**Kick-off: twin-iron soldering robot with cabinet**

Contract electronics assemblers still solder through-hole rows by hand. They want a benchtop robot that solders two joints at once, standing on its own cabinet. They buy through dealers, change jobs often and repair machines themselves. This is a mid-priced product: 300 a year.

**Work**
- Four controlled axes: 300 mm across, 300 mm fore and aft and 100 mm vertically, each at 600 mm/s; and 300° rotation of the iron pair about a vertical line, at 600°/s. Repeatability 0.02 mm.
- Tip spacing adjustable from 120 to 190 mm. Each iron may carry 0.5 kg of attachments.
- Board heights vary, so each iron must yield at least 3 mm on its own.
- Typical board: 200 × 106 × 1.6 mm, with eight 3 mm tooling holes in two rows 88 mm apart, at 64 mm pitch. Leads hang 8 mm below its long edges.
- Customers' fixtures bolt to M4 threads on a 25 mm grid and weigh up to 8 kg loaded.
- Solder wire 0.6 to 1.2 mm, fed at 40 mm/s or more.
- Tips are cleaned without an operator. Air at 5 bar is available.

**Site**
- Bays are 900 mm wide, 750 deep and 1,400 high. The buyer provides guarding and fume extraction.
- Boards are loaded at 650 to 800 mm above the floor.
- 100 kg at most. It rolls to its place, then stands firm.
- 220 V, 650 W in all, including two 150 W soldering stations (114 wide, 162 deep, 93 high), whose controls must stay in reach.
- One stop button ends motion and heat. Nothing may drop when power fails.

**Us**
We are a small metalworking machine builder. We cannot pay for moulds at this volume, and our press brake cannot fold a deep, narrow channel.

**Design reasoning**

**What has to move, and how hard**

Two heavy things move. The table carries the customer's work, 8 kg, plus about 1.5 kg for itself, its carriage and the motor's own inertia. The head, with its lift, feeders and iron attachments, I estimate at 10 kg. Both must reach 600 mm/s within a 300 mm stroke. With 60 N the table gets 60 / 9.5 = 6.3 m/s² and is at full speed after 0.6² / (2 × 6.3) = 29 mm. The head needs 30 mm. So 60 N at speed is the target for each long axis.

**Moving table under a fixed portal**

A travelling gantry would leave the board still, but the fore-and-aft drive would then push about 9 kg of gantry as well as the head. At 19 kg, 60 N gives only 3.2 m/s². I move the table fore and aft and the head across a fixed bridge.

The bridge stands on two hollow columns, 25 × 90 mm. Sideways, each has a second moment of about 91,000 mm⁴ and 326 mm free between base and bridge. With both ends held, 60 N sways the portal 60 × 326³ / (24 × 70,000 × 91,000) = 0.014 mm. One column alone, free at the top, would sway eight times as far. Four dowels in each column set the bridge square to the table's travel.

The two irons share one crossbar on a turning shaft. Two independent heads would need a second cross drive and a second lift, which a mid-priced machine can't carry.

**Belts rather than screws**

A 10 mm lead screw would have to turn at 3,600 rpm for 600 mm/s, where a stepper has little torque left. A 20-tooth pulley of 3 mm pitch moves 60 mm a turn, so 600 rpm is enough. The 1.2 N m motor holds 1.2 / 0.00955 = about 125 N at full current and half of that at rest, where its driver halves the current, and I count on about half at speed as well. All three linear axes use the same pulley, idler and belt anchor, and 15 mm steel-cord belts, which keeps spares few.

Each long axis has two 12 mm rails, 41 mm apart, with the belt in a trough between them. Each rail lies against a milled shoulder. Past the working stroke there are 3 mm of overrun, then a pair of rubber pads of 160 N/mm each. In 3.6 mm they absorb ½ × 320 × 3.6² = 2.1 J. The head brings 1.8 J, the loaded table 1.7 J, and the motor's push adds 0.2 J. The ball blocks are then still 1.5 mm inside the rails' ends.

**Lift and rotation on one shaft**

Mounting the rotation motor on the lift would add its weight and flex its cable at every joint. Instead a 10 mm ball spline slides through a sleeve that only turns, and an arm on the lift carries the shaft's top in a bearing.

Lift, tool and attachments weigh 24 N. The drive's 60 N leaves 36 N, or about 13 m/s² once the motor's own inertia is counted. A power-off brake of 0.7 N m holds 73 N at the belt. A long tension spring carries 3 to 13 N of the weight.

A 0.45 N m motor drives the sleeve 3:1, giving 1.35 N m holding at full current, half of that at rest, and about 0.8 N m running. At the widest setting each iron, with mountings and attachment about 0.85 kg, lies 126 mm from the axis: 2 × 0.85 × 0.126² = 0.027 kg m². That allows 30 rad/s², so 600°/s comes after about 105° of turning. Small turns stay slower.

**Irons that yield**

Each iron's carrier slides on a rail along the crossbar and is locked by collars on a rod. The tips stand 104 to 214 mm apart. A second short rail lets each iron rise 4 mm. Two springs add about 2 N to the weight of the floating parts, so a tip presses with roughly 5 N, or 10 N with a full attachment. A threaded stop sets each tip's height.

**Wire, board and cleaning**

Each feeder has a 14.5 mm knurled roller and a sprung pressure roller. At 380°/s the wire runs at π × 14.5 × 380 / 360 = 48 mm/s. The motor could push 0.2 / 0.00725 = 28 N, so the grip on the wire sets the limit.

The table has 49 M4 threads on the 25 mm grid. The board sits on eight pinned posts, 11 mm above the table, so its leads clear by 3 mm. The outer posts stand beyond the table's edge, because a board held only over the 170 mm table could tip under an iron.

The cleaner stands on the left deck and blows the tips from two nozzles. Its opening is 130 mm long. The crossbar turns through 90° to dip both tips together, if they are set no more than about 110 mm apart.

**Fitting the bay**

Two stations side by side would bring the width from about 800 to 914 mm, outside the bay. They stand one above the other on the left column, facing the operator. The cabinet's top is 545 mm high, which puts the board at 720 mm. The cabinet is welded from 35 × 2 mm square tube. Its castors hang 3 mm clear once the levelling feet are down. A jolt in rolling could slide a loose robot off, so four M5 screws, put in from inside the cabinet, pull its base down on steel bosses welded to the cabinet's top. With the screws out, the robot lifts off for bench use on its own rubber feet.

**What 300 a year pays for**

Moulds and castings are out. Extrusion dies are cheap enough for constant sections that would otherwise be heavily milled, so nine sections are extruded in 6063: base side, deck, table bed and its cover, front panel, column, bridge, bridge cover and head carriage. Left and right pieces come from one die, turned end for end. The dies leave 0.6 mm on the rail and carriage seats, which are then milled.

Compact precise parts are milled from 6061 or turned. Sheet parts are laser-cut, and folded where they need it. The head's cover is a shallow U, 58 mm deep, with flat cheeks welded on, because our brake can't fold the full depth.

Rails, blocks, bearings, spline, motors, belts, irons, stations and pendant are bought in standard sizes.

**Power, stop and cables**

A 350 W supply feeds six drivers, whose full currents add up to 3 × 2.8 + 1.5 + 2 × 1.2 = 12.3 A of its 14.6 A. The stop button's two contacts lie in series with the brake and two relays. Pressing it sets the brake and cuts both the drivers and the stations.

Three cables climb inside the left column, pass through the bridge and a 19-link drag chain, and end in one 25-pin plug on the head. The iron leads share the chain. Leads and solder tubes hang in free loops below the head, to allow for lift and rotation.

**Building and repairing it**

The cabinet is welded and coated first. The table axis is built on its bed and closed in by the base; the wired tray follows from below, and the base is screwed down on the cabinet through its open back, which the rear panel then closes. Columns and bridge go on their dowels. The head is built on a bench and hung on its carriage with six screws; the tool is clamped on after that. For service the head's cover draws off forwards while the feeders stay in place, and a rear hatch opens to fuses and plugs.

**Against the brief**

- Travel 300 × 300 × 100 mm and 300°: met for each axis by itself; the rotation's hard stops are at ±155°. With the irons set 190 mm apart and the head at its far left, though, turning the crossbar can swing the left iron into the left column, so the controller must bar those angles there, which is still to be programmed. Only 72 mm of the vertical stroke lies above the bare table.
- 600 mm/s and 600°/s: to be tested, since running torque is an estimate.
- 0.02 mm: not met, to be tested once changed, and the greatest risk. A full step of a 200-step motor is 0.3 mm, there are no encoders, and at board height the slim shaft bends about 0.05 mm at the tips per newton of side force. One newton from leads or board thus misses the target; before release a 16 mm shaft must replace the 10 mm one, bending 0.05 × (10 / 16)⁴ = 0.008 mm, at the cost of a heavier lift and a redrawn head, as the larger spline nuts, bearings and pulley don't fit between its cover and the lift's carriage. The rotation motor gives way too. On half current it holds 0.68 N m at the shaft and yields like a spring of 3 × 50 × 0.68 = 102 N m per radian. At 190 mm spacing a tip lies 0.116 m from the axis, so one newton across it moves it 0.116² / 102 = 0.00013 m, or 0.13 mm. Before release an encoder on the sleeve must let the controller correct the angle; its make and its place in the head are still to be worked out. At rest each long axis yields like a spring of 50 × 0.6 / 0.00955² = 330,000 N/m, so 7 N of friction uses up the 0.02 mm. Friction must be measured, and encoders added there too if it comes near that.
- Tip spacing: met, 104 to 214 mm. Yield: met, 4 mm at the stop's middle setting and 3 mm with an iron set 1 mm higher.
- 0.5 kg on each iron: met for drive and brake force.
- Board and M4 grid: met, with the pins in two rows 88 mm apart, at 64 mm pitch. 8 kg: met for drive and end stops.
- Wire: 48 mm/s by calculation; grip on each size to be tested.
- Cleaning from 5 bar air: to be tested. At the 120 to 190 mm asked for, the tips go in one after the other, which costs time.
- Bay: met, about 800 wide, 670 deep and 1,242 high, leads included. Loading height: met, 720 mm.
- Mass: estimated 85 kg, to be weighed. Rolling: met, as four screws join robot and cabinet. Tightened to 3 N m, each presses with about 3 / (0.2 × 0.005) = 3,000 N, so together they hold 0.15 × 4 × 3,000 = 1,800 N sideways, and the robot weighs some 470 N. Standing: met, on feet 645 mm apart. The head's drive, at most 125 N at 1.04 m, tips with 130 N m, against about 830 × 0.32 = 270 N m from the weight.
- 220 V: met, as supply and stations are rated for it. 650 W: to be tested; the ratings add up to 350 + 2 × 150, but the supply's own losses come on top. That exceeds 650 W, so every driver is set to halve its current at rest: the peak is then travel with the feeds at rest, which takes (12.3 − 1.2) × 24 = 266 W and leaves 84 W for losses and small loads. Station controls: met, about 430 mm behind the front edge and 840 and 970 mm above the floor, within an arm's length.
- Power failure: met by brake force, to be proved on each machine. Stop: not met, and to be tested once changed. It cuts heat and drive at once, but table, head and crossbar have no brakes and may coast to their end stops. Before release, a safety relay must cut the drivers 0.5 s after the heat, so that the controller can brake first; the crossbar takes longest, 10.5 / 30 = 0.35 s. The relay's make, its place in the base and its wiring to the brake and the other relays are still to be worked out.
- Price: not costed; parts and work must be priced for 300 a year before release.

The model still has the 10 mm shaft and the head drawn for it, and it lacks the sleeve's encoder and the safety relay.

Three more weak spots stay open. Each belt strand is tensioned to only 38 N. With a long axis at its motor end, the 51 mm of belt between pulley and carriage takes nearly all the change in load, and goes slack when the motor pushes the carriage away with more than 38 × 875 / 824 = 40 N; the controller must keep starts and stops there below that, about 4 m/s² for the head, and they are to be tested. The lift spring's hooks see about 16 × 13 × 11 / π = 730 MPa in bending and need a life test. The carriages reach round their covers through open slits, so flux dust can enter; brush strips must cover these, and aren't in the model yet.

design.py (build123d, millimetres) builds the pieces and their assembly, and ends with product, the parts list, where each made piece names the folder of its shop programs. Its other words: bodies: what moves as one, the first standing still; joins: how the copies of a body hold; joints: a tree, each at 0 in the pose drawn; stops: copies that meet at the end of a range; loops: pins that close a linkage; couples: gears, screws, belts and cables; followers: pushed along until they touch; springs: their two ends; cables: drawn only; order: each copy with the way it comes from, and how far; show: about six seconds of the product at work; slings: cloth or cord fast to two bodies; carries: the load of its use; yearly: how many are made in a year; spec: the ratings, loads, sizes and flows of such a product; drives: what moves each axis; tools: tool points with their payload. Part 1 of 6:

FILE: design.py
"""Twin-iron benchtop soldering robot with four axes, on a steel cabinet."""
import math
from functools import cache

from build123d import *


def both(half, middle=0):
    return middle - half, middle + half


def grid(us, vs):
    return [(u, v) for u in us for v in vs]


def row(pitch, count, middle=0):
    return [middle + pitch * (k - (count - 1) / 2) for k in range(count)]


def polar(radius, degrees, centre=(0, 0)):
    return centre[0] + radius * math.cos(math.radians(degrees)), centre[1] + radius * math.sin(math.radians(degrees))


# Metric screws: coarse pitch, clearance hole, counterbore, heads (diameter, height, key) and nuts (flats, height)
PITCH = {2: 0.4, 2.5: 0.45, 3: 0.5, 4: 0.7, 5: 0.8, 6: 1, 8: 1.25, 12: 1.75}
CLEAR = {2: 2.4, 3: 3.4, 4: 4.5, 5: 5.5, 6: 6.6, 8: 9}
SPOT = {3: 6.1, 4: 7.6, 5: 9.5}
CAP_HEAD = {2: (3.8, 2, 1.5), 3: (5.5, 3, 2.5), 4: (7, 4, 3), 5: (8.5, 5, 4), 6: (10, 6, 5)}
BUTTON_HEAD = {3: (5.7, 1.65, 2), 4: (7.6, 2.2, 2.5), 5: (9.5, 2.75, 3), 6: (10.5, 3.3, 4)}
HEX_HEAD = {5: (8, 3.5), 6: (10, 4)}
NUT = {4: (7, 3.2), 8: (13, 6.8), 12: (18, 10.8)}
THIN_NUT = {4: (7, 2), 8: (13, 4)}
CLINCH_HOLE, CLINCH_BODY, STANDOFF_D = {3: 4.2, 4: 5.4, 5: 6.4}, {3: (6.3, 1.5), 4: (7.9, 2), 5: (8.7, 2)}, {3: 4.2, 4: 7.1}
TAPPING_D, TAPPING_PILOT = 4.2, 3.3
EDGE_BREAK = 0.3  # on the cut edges that a hand meets
LEFT, RIGHT = SIDES = (-1, 1)

# Axes: travel, and where each stands as drawn
TRAVEL_XY, TRAVEL_Z, FLOAT = 300, 100, 4
OVERRUN = 3  # from the ends of X, Y and Z travel to their bumpers
Y_AT, Z_AT, R_AT = 50, 18, 7  # with Z on its upper bumper, the float stops stay 4 below the head's cover
# Set by hand: each iron's way outward on the crossbar, its tilt and its swing
SPREAD, TILT, SWING = 55, 35, (-40, 20)

# Cabinet
CAB_W, CAB_D, CAB_Z, CAB_TOP = 680, 600, 80, 545
PAD_H, STUD_TOP = 28, 115
TUBE, TUBE_WALL, TOP_T, PANEL_T, PANEL_DEPTH, PANEL_GAP = 35, 2, 2.5, 1.2, 18, 0.2
POST_L = CAB_TOP - TOP_T - CAB_Z
POST_X, POST_Y = (CAB_W - TUBE) / 2, (CAB_D - TUBE) / 2
OPEN_W, OPEN_D, OPEN_H = CAB_W - 2 * TUBE, CAB_D - 2 * TUBE, POST_L - 2 * TUBE
OPEN_Z = CAB_Z + POST_L / 2
RAIL_ZS = both((POST_L - TUBE) / 2, OPEN_Z)
DOOR_GAP, PIVOT_EDGE, BUSH_D, DOOR_PLAY = 2.5, 14, 8, 1  # the play above a door takes up the welding
DOOR_W, DOOR_H = OPEN_W / 2 - 1.5 * DOOR_GAP, OPEN_H - 2 * DOOR_GAP
PIVOT_X, PIVOT_Y = OPEN_W / 2 - DOOR_GAP - PIVOT_EDGE, (PANEL_DEPTH - CAB_D) / 2
PULL_X, PULL_W, PULL_H, PULL_CUT = 48, 36, 96, (28, 84)
CATCH_SCREWS, STRIKE = grid(both(30), [7.5]), (36, 16, 2)
BACK_SCREW_XS = row(270, 3)
PLUG_T, CASTOR_PLATE = 12, (84, 58, 6)
CASTOR_X, CASTOR_Y, CASTOR_HOLES = 204, 270, grid(both(28), both(20))
CASTOR_SWIVEL, CASTOR_TRAIL, CASTOR_AXLE, WHEEL_D = 8, 31, -46, 50

# Base: z = 0 is the underside of the side profiles
BASE_Z, BASE_W, BASE_H, BASE_FRONT, BASE_REAR = 568, 510, 100, -260, 274
SIDE_W, SIDE_WALL, SLOT_ZS, SIDE_PORT, SIDE_PORT_ZS = 20, 3, (22, 88), 13, (22, 87)
BED_HALF, DECK_W, DECK_T, DECK_RIB, DECK_PORT_Z, BED_PORT = 128, 106, 3, 27, 90, 95
DECK_X = (BASE_W / 2 - SIDE_W + BED_HALF) / 2
SIDE_SCREWS = grid(both(BASE_W / 2 - SIDE_PORT), SIDE_PORT_ZS)
DECK_SCREWS = grid([*both(DECK_RIB, -DECK_X), *both(BED_PORT), *both(DECK_RIB, DECK_X)], [DECK_PORT_Z])
FRONT_T, REAR_T, FLOOR_T, TRAY_T, CAP_T = 12, 5, 2.5, 3, 1.5
PANEL_HALF = BASE_W / 2 - CAP_T
PANEL_OUTLINE = [(BASE_FRONT, BASE_H), (-278, BASE_H, 1), (-312, 66, 1), (-312, 36, 1), (-300, 36, 1), (-300, 6, 1), (BASE_FRONT, 6)]
PANEL_PORTS = [(-277.5, 94.5), (-307.5, 64), (-307.5, 40.5), (-295.5, 10.5)]
CAP_SCREWS = grid([-267], (38, 71))
SLOPE_Y, SLOPE_Z, SLOPE = -295, 83, 45
BUTTON_XS, BUTTON_D, STOP_X, STOP_D = (*row(42, 4, -2), 126), 16, 200, 22
ROCKER_YS, ROCKER_CUT, ROCKER_RELIEF, SOCKET_Y, SOCKET_PITCH, SWITCH_Z = (-227, -198), (13, 22), 3, -157, 25, 56  # nine-pin D-sub
JACK_SEAT, JACK_THREAD, JACK_NECK, JACK_HEAD = 8, 6, (4, 16), (6, 18)  # the pendant plug's screws
FLOOR_SCREW_X, FLOOR_SCREW_YS = 243, row(160, 4, 7)
HOLD_YS = row(320, 2, 7)
HOLD_SCREWS = grid(both(FLOOR_SCREW_X), HOLD_YS)  # from inside the cabinet into the base's sides
FEET, FOOT_H = grid(both(215), (-215, 235)), BASE_Z - FLOOR_T - CAB_TOP
FOOT_DISC_D, FOOT_DISC_T = 30, 2  # steel disc bonded into the rubber
TRUNK_Z, TRUNK_HOLE = 55, 24

# Electrics in the base
TRAY_POSTS, TRAY_Z = grid(both(205), (-170, 150)), 10 - FLOOR_T
TRAY_TOP = TRAY_Z + TRAY_T
SUPPLY_AT, SUPPLY_HOLES = (-132, 45), grid(both(25), both(75))
DRIVER_XS, DRIVER_Y, DRIVER_HOLE = row(30, 6, 70), 25, 52
STRIP_AT, STRIP_HOLE, STRIP_PLUGS = (-157, 228), 42, (4, 6, 12, 6, 3, 3)  # poles: X motor, Z motor and brake, R and feeds, head's sensors, X sensor, Y sensor
FUSES_AT, FUSES_HOLE, MAINS_AT, MAINS_HOLE, GEAR_H = (-80, 228), 24, (170, 130), 26, 22
HATCH, HATCH_T, HATCH_SCREWS = (-198, -68, 14, 78), 1.5, grid((-204, -62), (22, 70))
RELAY_AT, HEAT_RELAY_AT, RELAY_HOLE = (-132, -135), (187, 20), 22
BOARD_AT, BOARD_SIZE, BOARD_HOLES, BOARD_LIFT = (70, -125), (190, 100, 1.6), grid(row(90, 3), both(45)), 7
BOARD_PLUGS = {**{f"step {k + 1}": (x - BOARD_AT[0] - 8.5, 36) for k, x in enumerate(DRIVER_XS)}, **{f"button {k + 1}": (x, -42) for k, x in enumerate((-70, -52, -34, -16, 18))},
               "stop": (66, -42), "pendant": (80, -26), "sensors": (74, 14), "supply": (-86, 12), "relay": (-84, -28), "valve": (-66, -28), "brake": (-26, -28)}
EARTH_AT, REAR_EARTH, SIDE_EARTH, LUG_T, LUG_L, EARTH_WASHER_T = (165, 205), (75, 20), (60, 27), 0.8, 14, 0.5
STUD_LUGS = (20, 200, 110, -70, 245)  # headings: to the inlet, the supply, the rear plate, the mains block and the left side
INLET_AT, INLET_HOLE, FAN_AT, FAN_HOLE = (208, 45), 20, (150, 45), 25
GLANDS = [(-42, 20), (-42, 45), (45, 25)]
REGULATOR_AT, REGULATOR_HOLE, VALVE_AT, VALVE_HOLE = (85, 62), 25, (-10, 62), 10

# Belt axes, in their own frames: x along the travel, y across, z up from the rail seats
GUIDE = {12: (12, 8, 25, 27, 13, 3), 9: (9, 6.5, 20, 20, 10, 2)}  # MGN12, MGN9: rail width, height, pitch; block width, top, underside
BLOCK_12C, BLOCK_12H, BLOCK_9C = (12, 34.7, 15, 20), (12, 45.4, 20, 20), (9, 29, 10, 15)  # size, length, hole pitches
RAIL_FOOT = {12: 3.5, 9: 3}  # under the screws' heads
RAIL_V, RAIL_L, RAIL_HOLES, BLOCK_U = 20.5, 410, row(25, 16), 29.5
SHOULDER_V, SHOULDER_W, SHOULDER_H = RAIL_V + GUIDE[12][0] / 2, 2.5, 1.5  # each rail is pushed against a shoulder that is milled with its seat
RAIL_SCREWS = grid(RAIL_HOLES[::3], both(RAIL_V))
BLOCK_TOP, CARRIAGE_T, CARRIAGE_L = 13, 8, 91
CARRIAGE_TOP = BLOCK_TOP + CARRIAGE_T
BLOCKS = grid(both(BLOCK_U), both(RAIL_V))
BLOCK_SCREWS = [(u + a, v + b) for u, v in BLOCKS for a, b in grid(both(BLOCK_12C[2] / 2), both(BLOCK_12C[3] / 2))]
BUMPER_L, BUMPER_W = 12, 12  # 160 N/mm each: a pair stops the loaded table, driven at full speed, in 3.6 mm
BUMPER_U, BUMPER_LEDGE, STOP_L, STOP_HOLES, STOP_SEAT = TRAVEL_XY / 2 + OVERRUN + CARRIAGE_L / 2, 5, 23, grid((5.5, 17.5), [0]), 13
TROUGH_HALF, TROUGH, WEB_T, SEAT_STOCK, IDLER_BORE = 14.2, -22, 8, 0.6, 9
MOTOR_FACE = TROUGH - WEB_T
PULLEY_U, PULLEY_TEETH, BELT_PITCH, PULLEY_D, FLANGE_D = 222, 20, 3, 18.3, 22  # HTD 3M; the belt goes in with its teeth between flange and trough
PULLEY_LOW, PULLEY_H, PULLEY_HUB, BELT_W, BELT_T = -20, 18, 7, 15, 1.2
BELT_MID, BELT_BACK = PULLEY_LOW + PULLEY_H / 2, PULLEY_D / 2 + BELT_T  # 19 from the motor's face; each strand is tensioned to 38 N
ANCHOR_TEETH, ANCHOR_NECK, ANCHOR_LOW, ANCHOR_BACK, ANCHOR_HOLES, CLAMP_T = 7, 23, -19.5, -0.5, grid(both(4), [5]), 2.5  # teeth held of each belt end
CLAMP_SCREWS = grid(both(8), [3.5])
FLAG_T, FLAG_LOW, FLAG_REACH, SENSOR_HOLES = 1, -15, 35, grid([-6.5], both(3.5))
SENSOR_AT = (-TRAVEL_XY / 2 - FLAG_REACH, 0)
NUT_STRIP = (56, 8, 4)
ROTOR_57, ROTOR_42, R_MOTOR_L, FEED_MOTOR_L = (8, 30, 28, 56), (5, 24, 22), 48, 34  # shaft, its length outside, drum, motor length
NEMA23, NEMA23_PILOT, NEMA17, NEMA17_PILOT = 47.14, 38.1, 31, 22  # NEMA 23 and NEMA 17 faces
TENSION, SLACK = 2, 4  # a motor slides outward to tension its belt, and inward to take it on
BRAKE_D, BRAKE_L = 50, 32

# Y axis
Y_MID, Y_SEAT, COVER_HALF, COVER_TOP, WALL_TOP, SKIRT = -10, 670, 51, 26, 12, 17.3
Y_ENDS = (Y_MID - BASE_REAR, Y_MID - BASE_FRONT)
DECK_LEVEL = BASE_Z + BASE_H - Y_SEAT
COVER_PORTS, END_PORTS = grid(both(47), [22]), grid(both(38.5), [3.5])
RISER_V, RISER_W, RISER_H, RISER_L, RISER_HOLE = 57.5, 9, 8, 80, 32
TABLE, TABLE_T, TABLE_GRID = 170, 8, row(25, 7)
TABLE_SCREWS = grid(both(RISER_HOLE), both(RISER_V))
TABLE_TOP = CARRIAGE_TOP + RISER_H + TABLE_T
WORK_U, WORK_SIZE, WORK_LIFT = 5, (106, 200, 1.6), 11
FIXTURE_T, FIXTURE_SPINE, FIXTURE_RIB, FIXTURE_REACH, FIXTURE_VS, FIXTURE_SCREWS = 6, 12, 8, 44, row(64, 4), grid([0], both(75))  # under the work
FIXTURE_POSTS, POST_D, POST_H, FIXTURE_STUD = grid(both(FIXTURE_REACH, WORK_U), FIXTURE_VS), 6, WORK_LIFT - FIXTURE_T, 5.8  # every pad lies between the posts

# Gantry
COLUMN_W, COLUMN_D, COLUMN_H, COLUMN_Y, COLUMN_WALL, COLUMN_SKIN, CAP_PORT = 25, 90, 510, 188, 4, 5, 41  # inner and outer wall
BEAM_HALF, BEAM_LIP, BEAM_WALL = 42, 23, 3.5
BEAM_Z, X_SEAT = BASE_Z + COLUMN_H - BEAM_HALF, COLUMN_Y - COLUMN_D / 2 + BEAM_LIP
BEAM_PORTS = grid([35], (-3.5, -26, -36, -56)) + grid([-35], (-3.5, -56))
FOOT_SCREWS, SLOT_NUT_L = grid(both(30), SLOT_ZS), 80
BEAM_DOWELS, FOOT_DOWELS, GANTRY_DOWEL = [(-35, -36), (12, -26)], grid(both(34), [55]), (4, 12)  # they set X square to Y
BEAM_SCREWS, TOP_DOWELS = ([(X_SEAT - w - COLUMN_Y, BEAM_Z - BASE_Z + v) for v, w in points] for points in (BEAM_PORTS, BEAM_DOWELS))
SHIELD_HALF, SHIELD_T, SHIELD_SCREW_U, SHIELD_SCREW_V = 33, 4.5, 273, 17.5
HEAD_SEAT, HEAD_SCREW_XS, HEAD_SCREW_V, HEAD_DOWEL = 31, row(38, 3), 47, 29
TRUNK_W, TRUNK_EXIT, TRUNK_SLOT = -46.5, -178, (35, 5.5)
CHAIN_X, CHAIN_Y, CHAIN_W, CHAIN_H, CHAIN_PITCH = -88, 214, 28, 16, 25
CHAIN_HEADINGS = [0] * 10 + [18, 54, 90, 126, 158] + [170] * 3 + [180]
CHAIN_PINS = [(0, 0)]
for heading in CHAIN_HEADINGS:
    CHAIN_PINS.append(polar(CHAIN_PITCH, heading, CHAIN_PINS[-1]))
CHAIN_HOLES = (3, 12)
CHAIN_END_X, CHAIN_RISE = CHAIN_X + CHAIN_PINS[-1][0], CHAIN_PINS[-1][1]

# Head: the origin is the foot of the head plate's back face
HEAD_Z, HEAD_W, HEAD_H, HEAD_FLOOR_T = 984, 90, 244, 10  # the painted cover clears plate and floor by 0.7 a side
HEAD_Y = X_SEAT - HEAD_SEAT
HOOD_W, HOOD_FRONT, HOOD_SEAM, HOOD_REAR, HOOD_LOW, HOOD_TOP, HOOD_R = 94, -117, -59, 63, -1, HEAD_H + PANEL_T, 5
FLANK_FRONT, FLANK_T, LID_SCREWS = -10, 3, grid(both(22), [-WEB_T / 2])
FLANK_X = HEAD_W / 2 + FLANK_T
SHAFT, SHAFT_D, SHAFT_END = (-18, -75), 10, 19
Z_BELT_X, Z_MID, Z_MOTOR_U, Z_IDLER_U, Z_ANCHOR_U, Z_RAIL_L = 16, 105, -107.5, 80, -12, 160
Z_FLAG_V, Z_FLAG_ZS, Z_FLAG_SCREWS = 21.5, (-12, 2), grid((31, 39), [-5])
Z_SENSOR_AT = (-TRAVEL_Z / 2 - Z_FLAG_ZS[1], Z_FLAG_V)
Z_RAIL_AT = -4  # rail and block sit low on the carriage, to clear the motor's nut strips
Z_RAIL_HOLES = row(25, 6, Z_RAIL_AT)
SLIDE_DEPTH, SLIDE_LOW, SLIDE_TOP, ARM_T, ARM_SCREW_Y, ARM_SCREW_X, KEEPER_HOLE = 27, -30, 30, 12, -18, 6, 15
SLIDE_STEP, SLIDE_STEP_Y, SLIDE_WING = 23, -10, 44  # the step meets the upper bumper
SLIDE_Y, SLIDE_W = -WEB_T - BLOCK_TOP, 27
FLOOR_SCREWS, FLOOR_DOWELS = grid(both(19), [5]), grid(both(29), [5])
HEAD_DOWELS, DOWEL_D = grid(both(HEAD_DOWEL), [BEAM_Z - HEAD_Z + HEAD_SCREW_V]), 3
HOUSING_D, HOUSING_Z, HOUSING_H, HOUSING_LIP = 52, 9, 45, 3
HOUSING_SCREWS = [polar(22.25, 45 + 90 * k) for k in range(4)]
B685, B625, B608, B6805 = (5, 6.9, 11, 5), (5, 8.5, 16, 5), (8, 12.5, 22, 7), (25, 28.8, 37, 7)  # bore, parting of the rings, outside, width
SLEEVE_Z, SLEEVE_L, SLEEVE_BORE, SLEEVE_COLLAR, SPACER_L, SPLINE_NUT_D, SPLINE_NUT_L = 8, 64, 12, 3, 26, 19, 30
SPLINE_NUT_ZS = (SLEEVE_L - 2 * SPLINE_NUT_L, SLEEVE_L - SPLINE_NUT_L)
R_MOTOR, R_POSTS, R_POST_L, R_PLATE_T = (21, -91), grid((19, 36), [-61]), 67, 5
R_PLATE_Z = HEAD_FLOOR_T + R_POST_L
R_WHEEL_D, R_PINION_D, R_BELT_Z, R_FLAG_HOLES = 37.7, 12.2, 64.5, grid(both(15.5), [0])  # GT2, 60 and 20 teeth
R_FLAG_REACH, R_SENSOR_R, R_SCREW_Z, R_HUB_D = 26, 34, 8, 36
R_STOP_XS, R_STOP_BACK, R_STOP_FOOT, R_STOP_SCREWS, R_NOSE_R, R_NOSE_W = (-11, 5), 40, 27, grid(both(4.2, -3), [-33.5]), 19, 10  # from the shaft
R_LIMIT = 180 - math.degrees(math.atan2(R_NOSE_W / 2, R_NOSE_R) + math.asin(CAP_HEAD[4][0] / 2 / math.hypot(R_NOSE_W / 2, R_NOSE_R)))  # the dog meets the nose 5 degrees past R's 150
R_WHEEL_Z, R_FLAG_Z = SLEEVE_COLLAR + 2 * B6805[3] + SPACER_L, SLEEVE_Z + SLEEVE_L + FLAG_T / 2
SPRING_X, SPRING_Y, SPRING_TOP, SPRING_SPACER_D, SPRING_SPACER_L = -38.5, -24, 237, 5, 12
SPRING_LOW = SLIDE_LOW + 5  # the spring hooks on at the carriage's foot, so that it can be long and soft
SPRING_FOOT = Z_MID + Z_AT + SPRING_LOW
BACK_Z, BACK_T, BACK_SCREWS, BLOCK_Z, HEAD_WAY = 108, 2, grid(both(34), [122]), 152, (-22, 224)
BRACKET_Z = BASE_Z + COLUMN_H + CHAIN_RISE - HEAD_Z
BRACKET_XS, BRACKET_SCREWS = (26, 56, 84), grid([34], both(10, BRACKET_Z - 30))
HOOD_SCREW_Z, WING_SCREW_ZS, CHEEK_WAY, CHEEK_HOLE = 22, (135, 170), (36, 150), 14
HEAD_SOCKET, HEAD_SOCKET_PITCH, HEAD_PLUGS, TERMINAL_HOLE = (-12, 160), 47, (3, 4, 4, 3, 3, 6, 4, 3), 34  # 25-pin D-sub
LEAD_X, LEAD_CLIP = 56, (16, 212)

# Feeders: the origin is on the plate's back, level with the rollers and in line with the wire
FEEDER_X, FEEDER_Y, FEEDER_Z = 103, -31, 111
WING_T, WING_TIP, WING_ZS, WING_ROOT_ZS, WING_SLOTS = 2, 146, (137, 197), (121, 214), (34, 56, 78)
FEED_W, FEED_LOW, FEED_TOP, FEED_T, FEED_FRONT, FEED_WALL = 60, -26, 45, 5, -42, 5
FEED_MOUNTS = grid(both(25), WING_SLOTS[1:])
FEED_SCREWS = [(-25, -22), (25, 41)]
SPOOL_Z, SPOOL_L, WIRE_Y, ROLLER_X, ROLLER_D, ROLLER_ZS, PRESS_X = 117, 72, -34, 8, 14.5, (8, 30, 38), 7.5
LEVER_PIVOT_Z, LEVER_FRONT, LEVER_W, LEVER_LUG, LEVER_SPRING, LEVER_POCKET = 30, -30, 10, 21.5, (-22, -11), 6
FEED_HALF = FEED_W / 2 - 1
LEVER_SPRING_L = FEED_HALF - FEED_WALL - PRESS_X - LEVER_W / 2 + LEVER_POCKET
KNOB_THREAD, KNOB_SHOULDER, KNOB_HOLE, KNOB_RISE = 12, (6, 10), 4.8, 0.6  # the knob swings with its lever, so its hole in the wall is raised
GUIDE_SEAT = 6.08  # pressed into a reamed 6, with a barb behind the wall
GUIDE_BORE, FUNNEL_D, FUNNEL_ANGLE = 2, 4.2, 60
FEED_COVER_SCREWS = [LEVER_SPRING, (-22, 30)]

# Tool: the origin is on the shaft's axis, level with the crossbar's lower edge
TOOL_Z, HUB_W, HUB_D, HUB_LOW, HUB_TOP, HUB_PINCH, HUB_SET_Z = 875, 29, 24, 5, 53, (-8.5, 46), 22
BAR_L, BAR_H, BAR_T, BAR_RAIL_Z, BAR_END_T = 174, 36, 8, 6, 6
BAR_Y = -HUB_D / 2 - BAR_T
BAR_SCREWS, BAR_RAIL_HOLES, BAR_END_SCREWS = grid(both(9.5), (17, 30)), row(20, 9), grid([-16], (14, 29))
ROD, ROD_D = (-30, 28), 5
CARRIER_X, CARRIER_W, NECK_W, CARRIER_Y, CARRIER_LOW, LEDGE_Z, CARRIER_TOP = 17.5, 25, 14, -35, -21, 24, 33
FLOAT_RAIL_HOLES, FLOAT_BLOCK_Z, FLOAT_Y, FLOAT_T, STOP_Y, STOP_STUD, FLOAT_TOP = (-14, 6), 5.5, -49, 4, -33, 19, 45
SPRING_PINS = ((-47, 16), (-32.5, -12))
PIN_D, PIN_L, PIN_THREAD, PIN_EYE, PIN_EYE_D = 3, 4.9, 3.5, 3, 1.8  # each spring hooks through the eyes of two posts
TILT_Z, TILT_R, TILT_T, TILT_X, TILT_NOSE, TILT_ZS = -32, 17, 7, 40, -84, (-51, -17)
IRON_X, IRON_Y, IRON_D, IRON_TOP, TIP_Z = 52, -66, 14, 14, -128
HOLDER_D, HOLDER_ZS, HOLDER_PIVOT_Z, HOLDER_SWING, HOLDER_SCREW_ZS = 25, (-52, -17), -23, 15, row(9, 3, -37)
RING_D, RING_H, NEEDLE_ROD_Y, NEEDLE_D, NEEDLE_ROD_ZS = 30, 8, -19, 4, (-95, -23)
SWIVEL_Z, SWIVEL_D, LINK_X, LINK_PITCH, LINK_ANGLE, NEEDLE_ANGLE = -85, 8, 9, 18, 30, 45

# Coil springs: wire, outside diameter, coils, free and fitted length
Z_SPRING = (1, 12, 80, 97, SPRING_TOP - 2 - SPRING_FOOT - SPRING_SPACER_D / 2)  # both lengths are between the posts' flanks; inside its hooks it is 9 longer
Z_SPRING_TENSION = 2.5  # N, wound in: it carries 3 to 13 N of the 14 N that lift and tool weigh
FEED_SPRING = (0.6, 6, 10, 29.5, LEVER_SPRING_L)  # presses the roller on the wire with 14 to 16 N, for wire of 0.4 to 1.6
FLOAT_SPRING_L = math.dist(*SPRING_PINS) - PIN_D
FLOAT_SPRING = (0.35, 3.5, 40, 19, FLOAT_SPRING_L)  # both lengths are between the posts' flanks; each hook reaches 0.6 further

# Cleaner, stations and pendant
CLEANER_Y, CLEANER_W, CLEANER_L, CLEANER_H, CLEANER_FLANGE, CLEANER_T = 62, 68, 156, 83, 20, 1.5
CLEANER_SCREWS = grid(both(DECK_RIB), both(CLEANER_L / 2 + 12))
AIR_Z, HOSE_YS, HOSE_R, BEAD = 30, (-50, 28), 30, 11
ROOF_EDGE, ROOF_YS = 18, (-62, 68)
CUP_XS, CUP_YS, CUP_LIP, CUP_H, CUP_T, CUP_PLAY = (-13, 17.5), (-61, 67), 24, 80, 1, 0.5
STATION_Y, STATION_ZS, STATION_W, STATION_D, STATION_H, STATION_CROWN, STATION_LEAN = 106, (931, 797), 114, 162, 86, 93, 15
SHELF_HALF, SHELF_T, SHELF_LIP, SHELF_UP, SHELF_SCREW_Z, SHELF_SCREW_Y = 61, 2, 7, 124, 114, 30
HOOK_Z, HOOK_W, HOOK_REACH, HOOK_LIP, HOOK_SCREW_Z, PENDANT_LOW = 946, 22, 24, 14, 38, -189


# ---------------------------------------------------------------- features
ADD, CUT, KEEP = Mode.ADD, Mode.SUBTRACT, Mode.INTERSECT
DOWN, UP = (Align.CENTER, Align.CENTER, Align.MAX), (Align.CENTER, Align.CENTER, Align.MIN)
FACING = {"+z": (0, 0, 0), "-z": (180, 0, 0), "+x": (0, 90, 0), "-x": (0, -90, 0), "+y": (-90, 0, 0), "-y": (90, 0, 0)}
MIDDLE = [(0, 0)]


def spots(facing, level, points):
    """Places on a face, each with its z out of the face; points give the other two coordinates in the order x, y, z."""
    k = "xyz".index(facing[1])
    return [Location((*p[:k], level, *p[k:]), FACING[facing]) for p in points]


def within(frames, places):
    return [frame * place for frame in (frames if isinstance(frames, list) else [frames]) for place in (places if isinstance(places, list) else [places])]


def moved(points, by):
    return [(u + by[0], v + by[1], *radius) for u, v, *radius in points]


def box(u0, u1, v0, v1, r=0):
    return [(u0, v0, r), (u1, v0, r), (u1, v1, r), (u0, v1, r)]


def handed(corners, side):
    return [(side * c[0], *c[1:]) for c in corners]


def symmetric(half):
    return half + handed(half, -1)[::-1]


def rim(corners):
    """A closed line through corners (u, v) or (u, v, radius)."""
    points, turns = [Vector(*c[:2]) for c in corners], []
    for k, (p, c) in enumerate(zip(points, corners)):
        a, b = (points[k - 1] - p).normalized(), (points[(k + 1) % len(points)] - p).normalized()
        r, half = c[2] if len(c) > 2 else 0, math.radians(a.get_angle(b)) / 2
        turns.append((p + a * (r / math.tan(half)), p + (a + b).normalized() * (r / math.sin(half) - r), p + b * (r / math.tan(half))) if r else (p,))
    with BuildLine() as line:
        for last, turn in zip(turns[-1:] + turns, turns):
            if (turn[0] - last[-1]).length > 1e-6:
                Line(last[-1], turn[0])
            if len(turn) == 3:
                ThreePointArc(*turn)
    return line.wire()


def sketch(corners, voids=(), ports=()):
    """A section with its voids and its round ports (u, v, diameter)."""
    with BuildSketch() as section:
        add(Face(rim(corners)))
        if voids:
            add([Face(rim(void)) for void in voids], mode=CUT)
        for d in {port[2] for port in ports}:
            with Locations(*[port[:2] for port in ports if port[2] == d]):
                Circle(d / 2, mode=CUT)
    return section.sketch


def prism(axis, start, end, section, mode=ADD):
    """Extrudes a section, or a list of corners, along x, y or z."""
    low, high = sorted((start, end))
    plane = {"x": Plane.YZ.offset(low), "y": Plane.XZ.offset(-high), "z": Plane.XY.offset(low)}[axis]
    extrude(plane * (sketch(section) if isinstance(section, list) else section), high - low, dir=plane.z_dir, mode=mode)


def block(x0, x1, y0, y1, z0, z1, mode=ADD):
    with Locations(((x0 + x1) / 2, (y0 + y1) / 2, (z0 + z1) / 2)):
        Box(abs(x1 - x0), abs(y1 - y0), abs(z1 - z0), mode=mode)


def turned(profile, mode=ADD):
    """Revolves corners (diameter, z) about z."""
    revolve(Plane.XZ * sketch([(c[0] / 2, *c[1:]) for c in profile]), Axis.Z, mode=mode)


def boss(places, d, height):
    with Locations(*places):
        Cylinder(d / 2, height, align=UP)


def drill(places, d, depth, point=False):
    with Locations(*places):
        Cylinder(d / 2, depth, align=DOWN, mode=CUT)
        if point:
            with Locations((0, 0, -depth)):
                Cone(0, d / 2, 0.3 * d, align=DOWN, mode=CUT)


def tap(places, size, depth):
    """A blind tapped hole, drilled two pitches deeper than its thread."""
    drill(places, round(size - PITCH[size] + 0.01, 1), depth + 2 * PITCH[size], point=True)
    drill(places, size, depth)


def counterbore(places, size, sunk, depth):
    drill(places, CLEAR[size], depth)
    drill(places, SPOT[size], sunk)


def break_mouths(places, d):
    with Locations(*places):
        Cone(0, d / 2 + EDGE_BREAK, d / 2 + EDGE_BREAK, align=DOWN, mode=CUT)


def break_edges(part, axis, ends=(0, -1)):
    """Chamfers the outline of the first face along an axis, of the last, or of both."""
    faces = part.faces().sort_by(axis)
    chamfer([edge for end in ends for edge in faces[end].outer_wire().edges()], EDGE_BREAK)


def hexagon(flats, centre=(0, 0)):
    return [polar(flats / math.sqrt(3), 60 * k, centre) for k in range(6)]


def slot(u0, u1, v0, v1):
    return box(u0, u1, v0, v1, min(abs(u1 - u0), abs(v1 - v0)) / 2)


def arc_slot(centre, radius, start, sweep, width):
    with BuildSketch() as section:
        with BuildLine(mode=Mode.PRIVATE):
            arc = CenterArc(centre, radius, start, sweep)
        SlotArc(arc, width)
    return section.sketch


def folded(path, t, r=None):
    """The section of a bent sheet: path runs along one face, with the metal on its left, and r is the inside radius."""
    points, r = [Vector(*p) for p in path], r or t
    ways = [(b - a).normalized() for a, b in zip(points, points[1:])]
    near, far = [], []
    for p, a, b in zip(points, ways[:1] + ways, ways + ways[-1:]):
        q, turn = p + Vector(-a.Y - b.Y, a.X + b.X) * (t / (1 + a.dot(b))), a.cross(b).Z
        radii = (0, 0) if abs(turn) < 1e-6 else (r + t, r) if turn > 0 else (r, r + t)
        near.append((p.X, p.Y, radii[0]))
        far.append((q.X, q.Y, radii[1]))
    return near + far[::-1]


def pan(x0, x1, height):
    """A panel in the x-z plane with four flanges toward +y."""
    face, edge, relief = -PANEL_DEPTH / 2, PANEL_DEPTH / 2, 2 * PANEL_T + 0.3
    prism("z", *both(height / 2 - relief), folded([(x0, edge), (x0, face), (x1, face), (x1, edge)], PANEL_T))
    prism("x", x0 + relief, x1 - relief, folded([(edge, height / 2), (face, height / 2), (face, -height / 2), (edge, -height / 2)], PANEL_T))


def tube(axis, length):
    prism(axis, *both(length / 2), sketch(box(*both(TUBE / 2), *both(TUBE / 2), TUBE_WALL), [box(*both(TUBE / 2 - TUBE_WALL), *both(TUBE / 2 - TUBE_WALL))]))


def drive_seat(motor, idler, sensor):
    """What a belt axis takes out of its web: slots for the sliding motor, and threads for the idler and the home sensor"""
    run = lambda d, u, v=0: slot(u - d / 2 - TENSION, u + d / 2 + SLACK, *both(d / 2, v))
    with BuildPart() as seat:
        prism("z", MOTOR_FACE, MOTOR_FACE + 2, run(NEMA23_PILOT + 0.4, motor))
        prism("z", MOTOR_FACE, TROUGH, run(FLANGE_D + 2, motor))
        for u, v in grid(both(NEMA23 / 2, motor), both(NEMA23 / 2)):
            prism("z", MOTOR_FACE, TROUGH, run(CLEAR[4], u, v))
        boss(spots("+z", MOTOR_FACE, [(idler, 0)]), 5, WEB_T)
        boss(spots("+z", MOTOR_FACE, moved(SENSOR_HOLES, sensor)), 3, WEB_T)
    return seat.part


def rail_seat(stock):
    """From the trough's floor over a rail's seat and shoulder; stock is what the die leaves on both, to be milled off."""
    edge, back = SHOULDER_V - stock, SHOULDER_V + SHOULDER_W
    return [(TROUGH_HALF, TROUGH), (TROUGH_HALF, stock), (edge, stock), (edge, SHOULDER_H), (back, SHOULDER_H), (back, 0)]


def nut_void(outer):
    """The void under a rail, whose two lips hold the motor's nut strip on the line of its screws."""
    (near, far), (left, right), lip = both(NUT_STRIP[1] / 2 + 0.3, NEMA23 / 2), both(2.6, NEMA23 / 2), TROUGH + NUT_STRIP[2] + 0.5
    return [(near, TROUGH), (far, TROUGH), (far, lip), (right, lip), (right, lip + 2), (outer, lip + 2, 0.5), (outer, -7, 0.5), (18, -7, 0.5), (18, lip + 2, 0.5), (left, lip + 2), (left, lip), (near, lip)]


# ---------------------------------------------------------------- cabinet
def make_cabinet_post():
    with BuildPart() as part:
        tube("z", POST_L)
    return part.part


def make_front_rail():
    with BuildPart() as part:
        tube("x", OPEN_W)
        drill(spots("+z", TUBE / 2, grid(both(PIVOT_X), [PIVOT_Y + POST_Y])), BUSH_D, TUBE_WALL)
        drill(spots("+z", TUBE / 2, CATCH_SCREWS), TAPPING_PILOT, TUBE_WALL)
    return part.part


def make_rear_rail():
    with BuildPart() as part:
        tube("x", OPEN_W)
        drill(spots("+y", TUBE / 2, grid(BACK_SCREW_XS, [0])), TAPPING_PILOT, TUBE_WALL)
    return part.part


def make_side_rail():
    with BuildPart() as part:
        tube("y", OPEN_D)
    return part.part


def make_foot_plug():
    with BuildPart() as part:
        half = TUBE / 2 - TUBE_WALL - PANEL_GAP
        prism("z", 0, PLUG_T, box(*both(half), *both(half), 2))
        drill(spots("+z", PLUG_T, MIDDLE), 12, PLUG_T)
    return part.part


def make_castor_plate():
    with BuildPart() as part:
        width, depth, t = CASTOR_PLATE
        prism("z", 0, t, box(*both(width / 2), *both(depth / 2), 4))
        drill(spots("+z", t, CASTOR_HOLES), 6, t)
    return part.part


def make_cabinet_top():
    with BuildPart() as part:
        prism("z", 0, TOP_T, box(*both(CAB_W / 2), *both(CAB_D / 2), TUBE_WALL))
        break_edges(part, Axis.Z)
        drill(spots("+z", TOP_T, HOLD_SCREWS), CLEAR[5], TOP_T)
    return part.part


def make_robot_boss():
    """Welded on the cabinet's top, as high as the robot's feet; a screw from below pulls the robot down on it."""
    with BuildPart() as part:
        turned(box(CLEAR[6], 12, 0, FOOT_H))
    return part.part


def make_cabinet_floor():
    with BuildPart() as part:
        prism("z", 0, PANEL_T, box(*both(POST_X - 5), *both(OPEN_D / 2 - 1), 1))
        prism("z", 0, PANEL_T, box(*both(OPEN_W / 2 - 1), *both(POST_Y - 5), 1))
    return part.part


def make_side_panel():
    with BuildPart() as part:
        pan(*both(OPEN_D / 2), OPEN_H - 2 * PANEL_GAP)
    return part.part


def make_rear_panel():
    with BuildPart() as part:
        prism("y", 0, PANEL_T, box(*both(POST_X), *both(POST_L / 2 - 6), 3))
        break_edges(part, Axis.Y)
        drill(spots("+y", PANEL_T, grid(BACK_SCREW_XS, both((POST_L - TUBE) / 2))), CLEAR[5], PANEL_T)
    return part.part


def make_door(side):
    """The origin is on the pivot's axis."""
    with BuildPart() as part:
        pan(*sorted((side * PIVOT_EDGE, side * (PIVOT_EDGE - DOOR_W))), DOOR_H)
        drill(spots("+z", DOOR_H / 2, MIDDLE), CLINCH_HOLE[5], DOOR_H)
        if side == RIGHT:
            prism("y", -PANEL_DEPTH, 0, box(*both(PULL_CUT[0] / 2, PULL_X - PIVOT_X), *both(PULL_CUT[1] / 2), 1), CUT)
    return part.part


def make_door_strike():
    """Gives the catch's magnet a face to hold."""
    with BuildPart() as part:
        width, height, t = STRIKE
        block(*both(width / 2), -t, 0, -height, 0)
    return part.part


# ---------------------------------------------------------------- base
def t_slot(z):
    return [(0, z + 3), (2, z + 3), (2, z + 5.2), (6.8, z + 5.2, 1), (6.8, z - 5.2, 1), (2, z - 5.2), (2, z - 3), (0, z - 3)]


def base_side_section(side):
    top_slot = [(14, BASE_H), (14, 98), (16, 98), (16, 95.5), (7, 95.5), (7, 98), (9, 98), (9, BASE_H)]
    outline = [(0, 0, 1), (SIDE_W, 0), (SIDE_W, BASE_H), *top_slot, (0, BASE_H, 1), *t_slot(SLOT_ZS[1]), *t_slot(SLOT_ZS[0])]
    voids = [box(SIDE_WALL, SIDE_W - SIDE_WALL, 30, 80, 2), box(SIDE_WALL, SIDE_W - SIDE_WALL, 7, 14, 1)]
    return sketch(handed(outline, -side), [handed(v, -side) for v in voids], [(-side * SIDE_PORT, z, 4.2) for z in SIDE_PORT_ZS])


def make_base_side(side):
    with BuildPart() as part:
        prism("y", BASE_FRONT, BASE_REAR, base_side_section(side))
        ports = grid([-side * SIDE_PORT], SIDE_PORT_ZS)
        drill(spots("-y", BASE_FRONT, ports) + spots("+y", BASE_REAR, ports), 5, 15)
        drill(spots("-z", 0, grid([side * (FLOOR_SCREW_X - BASE_W / 2)], FLOOR_SCREW_YS)), 4, 8)
        drill(spots("-z", 0, grid([side * (FLOOR_SCREW_X - BASE_W / 2)], HOLD_YS)), 5, 8)
        drill(spots("+x" if side == RIGHT else "-x", 0, moved(FOOT_DOWELS, (COLUMN_Y, 0))), GANTRY_DOWEL[0], SIDE_WALL)
        tap(spots("-x" if side == RIGHT else "+x", -side * SIDE_W, [SIDE_EARTH]), 4, 8)  # earth screw
        if side == LEFT:
            drill(spots("-x", 0, [(COLUMN_Y, TRUNK_Z)]), TRUNK_HOLE, SIDE_W)  # way for the head's trunk
        else:
            for y in ROCKER_YS:
                width, height = ROCKER_CUT
                inset = ROCKER_RELIEF / 3
                block(-SIDE_WALL, 0, *both(width / 2, y), *both(height / 2, SWITCH_Z), CUT)
                drill(spots("+x", 0, grid(both(width / 2 - inset, y), both(height / 2 - inset, SWITCH_Z))), ROCKER_RELIEF, SIDE_WALL)  # relieved corners under the bezel
                prism("x", -SIDE_W, SIDE_WALL - SIDE_W, box(*both(width / 2 + 3, y), *both(height / 2 + 3, SWITCH_Z), 4.5), CUT)
            prism("x", -SIDE_WALL, 0, box(*both(9.8, SOCKET_Y), *both(5.8, SWITCH_Z), 2.6), CUT)
            prism("x", -SIDE_W, SIDE_WALL - SIDE_W, box(*both(12, SOCKET_Y), *both(8, SWITCH_Z), 4.5), CUT)
            drill(spots("+x", 0, grid(both(SOCKET_PITCH / 2, SOCKET_Y), [SWITCH_Z])), 3, 3)
    return part.part


def deck_section():
    rib = [(DECK_RIB + 4.5, -DECK_T, 1), (DECK_RIB + 4.5, -14.5, 2), (DECK_RIB - 4.5, -14.5, 2), (DECK_RIB - 4.5, -DECK_T, 1)]
    return sketch(symmetric([(DECK_W / 2, 0, 0.5), (DECK_W / 2, -DECK_T), *rib]))


def make_deck_panel(side):
    with BuildPart() as part:
        prism("y", BASE_FRONT, BASE_REAR, deck_section())
        ports = grid(both(DECK_RIB), [DECK_PORT_Z - BASE_H])
        tap(spots("-y", BASE_FRONT, ports) + spots("+y", BASE_REAR, ports), 4, 13)
        if side == LEFT:
            tap(spots("+z", 0, moved(CLEANER_SCREWS, (0, CLEANER_Y))), 4, 9)
    return part.part


def y_bed_section(stock=0):
    under = DECK_LEVEL - 4
    half = [*rail_seat(stock), (34.7, 0), (34.7, 7.5), (47.5, 7.5), (47.5, WALL_TOP), (COVER_HALF, WALL_TOP),
            (COVER_HALF, 5.8), (COVER_HALF - 0.8, 5), (COVER_HALF, 4.2), (COVER_HALF, DECK_LEVEL), (BED_HALF, DECK_LEVEL, 0.5), (BED_HALF, under),
            (BED_PORT + 4.5, under, 1), (BED_PORT + 4.5, -16.5, 2), (BED_PORT - 4.5, -16.5, 2), (BED_PORT - 4.5, under, 1), (33.5, under, 2), (33.5, MOTOR_FACE, 1)]
    return sketch(symmetric(half), [handed(nut_void(29), s) for s in SIDES])


def rail_bed_holes():
    drill(spots("+z", 0, RAIL_SCREWS), 3, 8)
    drill(spots("+z", 0, grid([side * (BUMPER_U + BUMPER_L + u) for side in SIDES for u, _ in STOP_HOLES], both(RAIL_V))), 4, 8)
    drill(spots("+z", TROUGH, [SENSOR_AT]), CLEAR[5], WEB_T)
    add(drive_seat(-PULLEY_U, PULLEY_U, SENSOR_AT), mode=CUT)


def make_y_bed():
    with BuildPart() as part:
        prism("x", *Y_ENDS, y_bed_section())
        rail_bed_holes()
        ports = END_PORTS + grid(both(BED_PORT), [BASE_Z + DECK_PORT_Z - Y_SEAT])
        tap(spots("-x", Y_ENDS[0], ports) + spots("+x", Y_ENDS[1], ports), 4, 13)
    return part.part


def y_cover_section():
    return sketch(symmetric([(COVER_HALF, COVER_TOP, 2.5), (COVER_HALF, SKIRT, 0.5), (43.5, SKIRT, 0.5), (43.5, COVER_TOP - 3, 1)]))


def make_y_cover():
    with BuildPart() as part:
        prism("x", *Y_ENDS, y_cover_section())
        tap(spots("-x", Y_ENDS[0], COVER_PORTS) + spots("+x", Y_ENDS[1], COVER_PORTS), 3, 8)
    return part.part


def make_y_end_plate():
    with BuildPart() as part:
        prism("x", 0, CAP_T, box(*both(COVER_HALF), DECK_LEVEL + 0.2, COVER_TOP, 2))
        drill(spots("+x", CAP_T, COVER_PORTS), CLEAR[3], CAP_T)
        drill(spots("+x", CAP_T, END_PORTS), CLEAR[4], CAP_T)
    return part.part


def make_front_plate():
    with BuildPart() as part:
        windows = [box(BUTTON_XS[0] - 16, BUTTON_XS[-1] + 16, 42, 82, 7), box(*both(20, STOP_X), 34, 83, 7)]
        prism("y", -FRONT_T, 0, sketch(box(*both(PANEL_HALF), 10, 96), windows))
        counterbore(spots("-y", -FRONT_T, SIDE_SCREWS), 5, 5, FRONT_T)
        counterbore(spots("-y", -FRONT_T, DECK_SCREWS), 4, 5, FRONT_T)
        tap(spots("-x", -PANEL_HALF, moved(CAP_SCREWS, (-BASE_FRONT, 0))) + spots("+x", PANEL_HALF, moved(CAP_SCREWS, (-BASE_FRONT, 0))), 4, 10)
    return part.part


def make_rear_plate():
    with BuildPart() as part:
        vents = [slot(*both(3, x), *both(h, FAN_AT[1])) for x, h in zip(row(11, 5, FAN_AT[0]), (14, 24, 27, 24, 14))]
        prism("y", 0, REAR_T, sketch(box(*both(BASE_W / 2), 0, BASE_H, 1), [box(*both(14.5, INLET_AT[0]), *both(16.5, INLET_AT[1]), 2), box(*HATCH, 5), *vents]))
        drill(spots("+y", REAR_T, SIDE_SCREWS), CLEAR[5], REAR_T)
        drill(spots("+y", REAR_T, DECK_SCREWS), CLEAR[4], REAR_T)
        drill(spots("+y", REAR_T, grid(both(INLET_HOLE, INLET_AT[0]), INLET_AT[1:]) + grid(both(VALVE_HOLE, VALVE_AT[0]), VALVE_AT[1:])), 3, REAR_T)
        drill(spots("+y", REAR_T, moved(grid(both(FAN_HOLE), both(FAN_HOLE)), FAN_AT) + grid(both(REGULATOR_HOLE, REGULATOR_AT[0]), [REGULATOR_AT[1] + 14]) + HATCH_SCREWS + [REAR_EARTH]), 4, REAR_T)
        drill(spots("+y", REAR_T, GLANDS), 12, REAR_T)
    return part.part


def make_hatch():
    """Covers the drivers' fuses and the plugs of gantry and head."""
    with BuildPart() as part:
        left, right, low, high = HATCH
        prism("y", 0, HATCH_T, box(left - 12, right + 12, low - 5, high + 5, 3))
        drill(spots("+y", HATCH_T, HATCH_SCREWS), CLEAR[4], HATCH_T)
    return part.part


def front_panel_section():
    inside = [(BASE_FRONT, 9), (-292, 9), (-292, 14, 1), (-297, 14), (-297, 39, 2), (-304, 39), (-304, 44, 1), (-309, 44), (-309, 60.5), (-304, 60.5, 1),
              (-304, 69.75), (-282.75, 91), (-274, 91, 1), (-274, 97), (BASE_FRONT, 97)]
    return sketch(PANEL_OUTLINE + inside)

def on_slope(x):
    return Location((x, SLOPE_Y, SLOPE_Z), (SLOPE, 0, 0))


def make_front_panel():
    with BuildPart() as part:
        prism("x", *both(PANEL_HALF), front_panel_section())
        drill([on_slope(x) for x in BUTTON_XS], BUTTON_D + 0.5, 4)
        drill([on_slope(STOP_X)], STOP_D + 0.5, 4)
        tap(spots("-x", -PANEL_HALF, PANEL_PORTS) + spots("+x", PANEL_HALF, PANEL_PORTS), 3, 8)
    return part.part


def make_panel_cap():
    with BuildPart() as part:
        prism("x", *both(CAP_T / 2), PANEL_OUTLINE)
        drill(spots("+x", CAP_T / 2, PANEL_PORTS), CLEAR[3], CAP_T)
        drill(spots("+x", CAP_T / 2, CAP_SCREWS), CLEAR[4], CAP_T)
    return part.part


def make_base_floor():
    with BuildPart() as part:
        vents = [slot(*both(2.5, x), -245, -200) for x in row(14, 12, -100)]
        prism("z", -FLOOR_T, 0, sketch(box(*both(FLOOR_SCREW_X + 7), BASE_FRONT + 1, BASE_REAR - 1, 3), vents))
        drill(spots("+z", 0, grid(both(FLOOR_SCREW_X), FLOOR_SCREW_YS) + [EARTH_AT]), CLEAR[4], FLOOR_T)
        drill(spots("+z", 0, FEET), CLEAR[8], FLOOR_T)
        drill(spots("+z", 0, HOLD_SCREWS), CLEAR[5], FLOOR_T)
        drill(spots("+z", 0, TRAY_POSTS), STANDOFF_D[4], FLOOR_T)
    return part.part


def tray_screws():
    flanges = ((STRIP_AT, STRIP_HOLE), (FUSES_AT, FUSES_HOLE), (MAINS_AT, MAINS_HOLE), (RELAY_AT, RELAY_HOLE), (HEAT_RELAY_AT, RELAY_HOLE))
    return grid(DRIVER_XS, both(DRIVER_HOLE, DRIVER_Y)) + [at for (x, y), half in flanges for at in grid(both(half, x), [y])]


def make_tray():
    with BuildPart() as part:
        prism("z", -TRAY_T, 0, [(-215, -185, 4), (215, -185, 4), (215, 165, 4), (-50, 165, 4), (-50, 240, 4), (-205, 240, 4), (-205, 165, 4), (-215, 165, 4)])
        drill(spots("+z", 0, TRAY_POSTS + moved(SUPPLY_HOLES, SUPPLY_AT)), CLEAR[4], TRAY_T)
        drill(spots("+z", 0, moved(BOARD_HOLES, BOARD_AT)), STANDOFF_D[3], TRAY_T)
        drill(spots("+z", 0, tray_screws()), 3, TRAY_T)
    return part.part


def make_motion_board():
    with BuildPart() as part:
        length, width, t = BOARD_SIZE
        block(*both(length / 2), *both(width / 2), 0, t)
        drill(spots("+z", t, BOARD_HOLES), 3.2, t)
    return part.part


# ---------------------------------------------------------------- belt axes
def carriage_holes(top):
    counterbore(spots("+z", top, BLOCK_SCREWS + ANCHOR_HOLES), 3, 3.2, CARRIAGE_T)


def make_y_carriage():
    with BuildPart() as part:
        prism("z", BLOCK_TOP, CARRIAGE_TOP, box(*both(CARRIAGE_L / 2), *both(RISER_V + RISER_W / 2), 1))
        for side in SIDES:
            block(*both(CARRIAGE_L), side * 42.5, side * (COVER_HALF + 1), SKIRT - 0.8, CARRIAGE_TOP, CUT)
        carriage_holes(CARRIAGE_TOP)
        drill(spots("+z", CARRIAGE_TOP, TABLE_SCREWS), 4, CARRIAGE_T)
    return part.part


def make_table_riser():
    with BuildPart() as part:
        block(*both(RISER_L / 2), *both(RISER_W / 2), 0, RISER_H)
        drill(spots("+z", RISER_H, grid(both(RISER_HOLE), [0])), CLEAR[4], RISER_H)
    return part.part


def make_table():
    with BuildPart() as part:
        prism("z", -TABLE_T, 0, box(*both(TABLE / 2), *both(TABLE / 2), 4))
        drill(spots("+z", 0, grid(TABLE_GRID, TABLE_GRID)), 4, TABLE_T)
        counterbore(spots("+z", 0, TABLE_SCREWS), 4, 4.2, TABLE_T)
    return part.part


def make_fixture_plate():
    """A spine with four ribs, which carry the posts past the table's edge."""
    with BuildPart() as part:
        block(*both(FIXTURE_SPINE / 2), FIXTURE_VS[0], FIXTURE_VS[-1], 0, FIXTURE_T)
        for v in FIXTURE_VS:
            prism("z", 0, FIXTURE_T, slot(*both(FIXTURE_REACH + FIXTURE_RIB / 2, WORK_U), *both(FIXTURE_RIB / 2, v)))
        drill(spots("+z", FIXTURE_T, FIXTURE_POSTS), 4, FIXTURE_T)
        drill(spots("+z", FIXTURE_T, FIXTURE_SCREWS), CLEAR[4], FIXTURE_T)
    return part.part


def make_fixture_post():
    """M4 into the fixture plate; its pin takes a tooling hole of the work."""
    with BuildPart() as part:
        turned([(0, -FIXTURE_STUD), (3, -FIXTURE_STUD), (4, 0.5 - FIXTURE_STUD), (4, -1.6), (3, -1.6), (3, 0), (POST_D, 0), (POST_D, POST_H), (2.8, POST_H), (2.8, POST_H + 1.7), (2.2, POST_H + 2), (0, POST_H + 2)])
    return part.part


def anchor_outline(top):
    """A foot as long as the teeth that it holds, and a neck that stands between the guide blocks."""
    foot = ANCHOR_TEETH * BELT_PITCH
    return symmetric([(foot, ANCHOR_LOW), (foot, -0.5), (ANCHOR_NECK / 2, -0.5, 3.2), (ANCHOR_NECK / 2, top)])


def make_belt_anchor():
    with BuildPart() as part:
        edge = BELT_MID + BELT_W / 2 + 1
        prism("y", ANCHOR_BACK, BELT_BACK, anchor_outline(BLOCK_TOP))
        block(*both(CARRIAGE_L / 2), PULLEY_D / 2, BELT_BACK, ANCHOR_LOW, edge, CUT)
        for u in row(BELT_PITCH, 2 * ANCHOR_TEETH):
            prism("y", PULLEY_D / 2 - 1.2, PULLEY_D / 2, slot(*both(1, u), ANCHOR_LOW - 2, edge), CUT)
        drill(spots("+y", BELT_BACK, CLAMP_SCREWS), CLEAR[3], BELT_BACK - ANCHOR_BACK)
        tap(spots("+z", BLOCK_TOP, ANCHOR_HOLES), 3, 6.5)
    return part.part


def make_belt_plate():
    """Tapped, so that no screw head stands toward the trough's wall."""
    with BuildPart() as part:
        prism("y", 0, CLAMP_T, anchor_outline(BLOCK_TOP - 2))
        drill(spots("+y", CLAMP_T, CLAMP_SCREWS), 3, CLAMP_T)
    return part.part


def make_home_flag():
    """An upright blade, which passes right through its sensor's fork."""
    with BuildPart() as part:
        neck, blade = ANCHOR_NECK / 2, FLAG_LOW + 8
        prism("y", -FLAG_T, 0, [(-FLAG_REACH, FLAG_LOW), (neck, FLAG_LOW, 2), (neck, 8, 2), (-neck, 8, 2), (-neck, blade, 2), (-FLAG_REACH, blade)])
        drill(spots("+y", 0, CLAMP_SCREWS), CLEAR[3], FLAG_T)
    return part.part
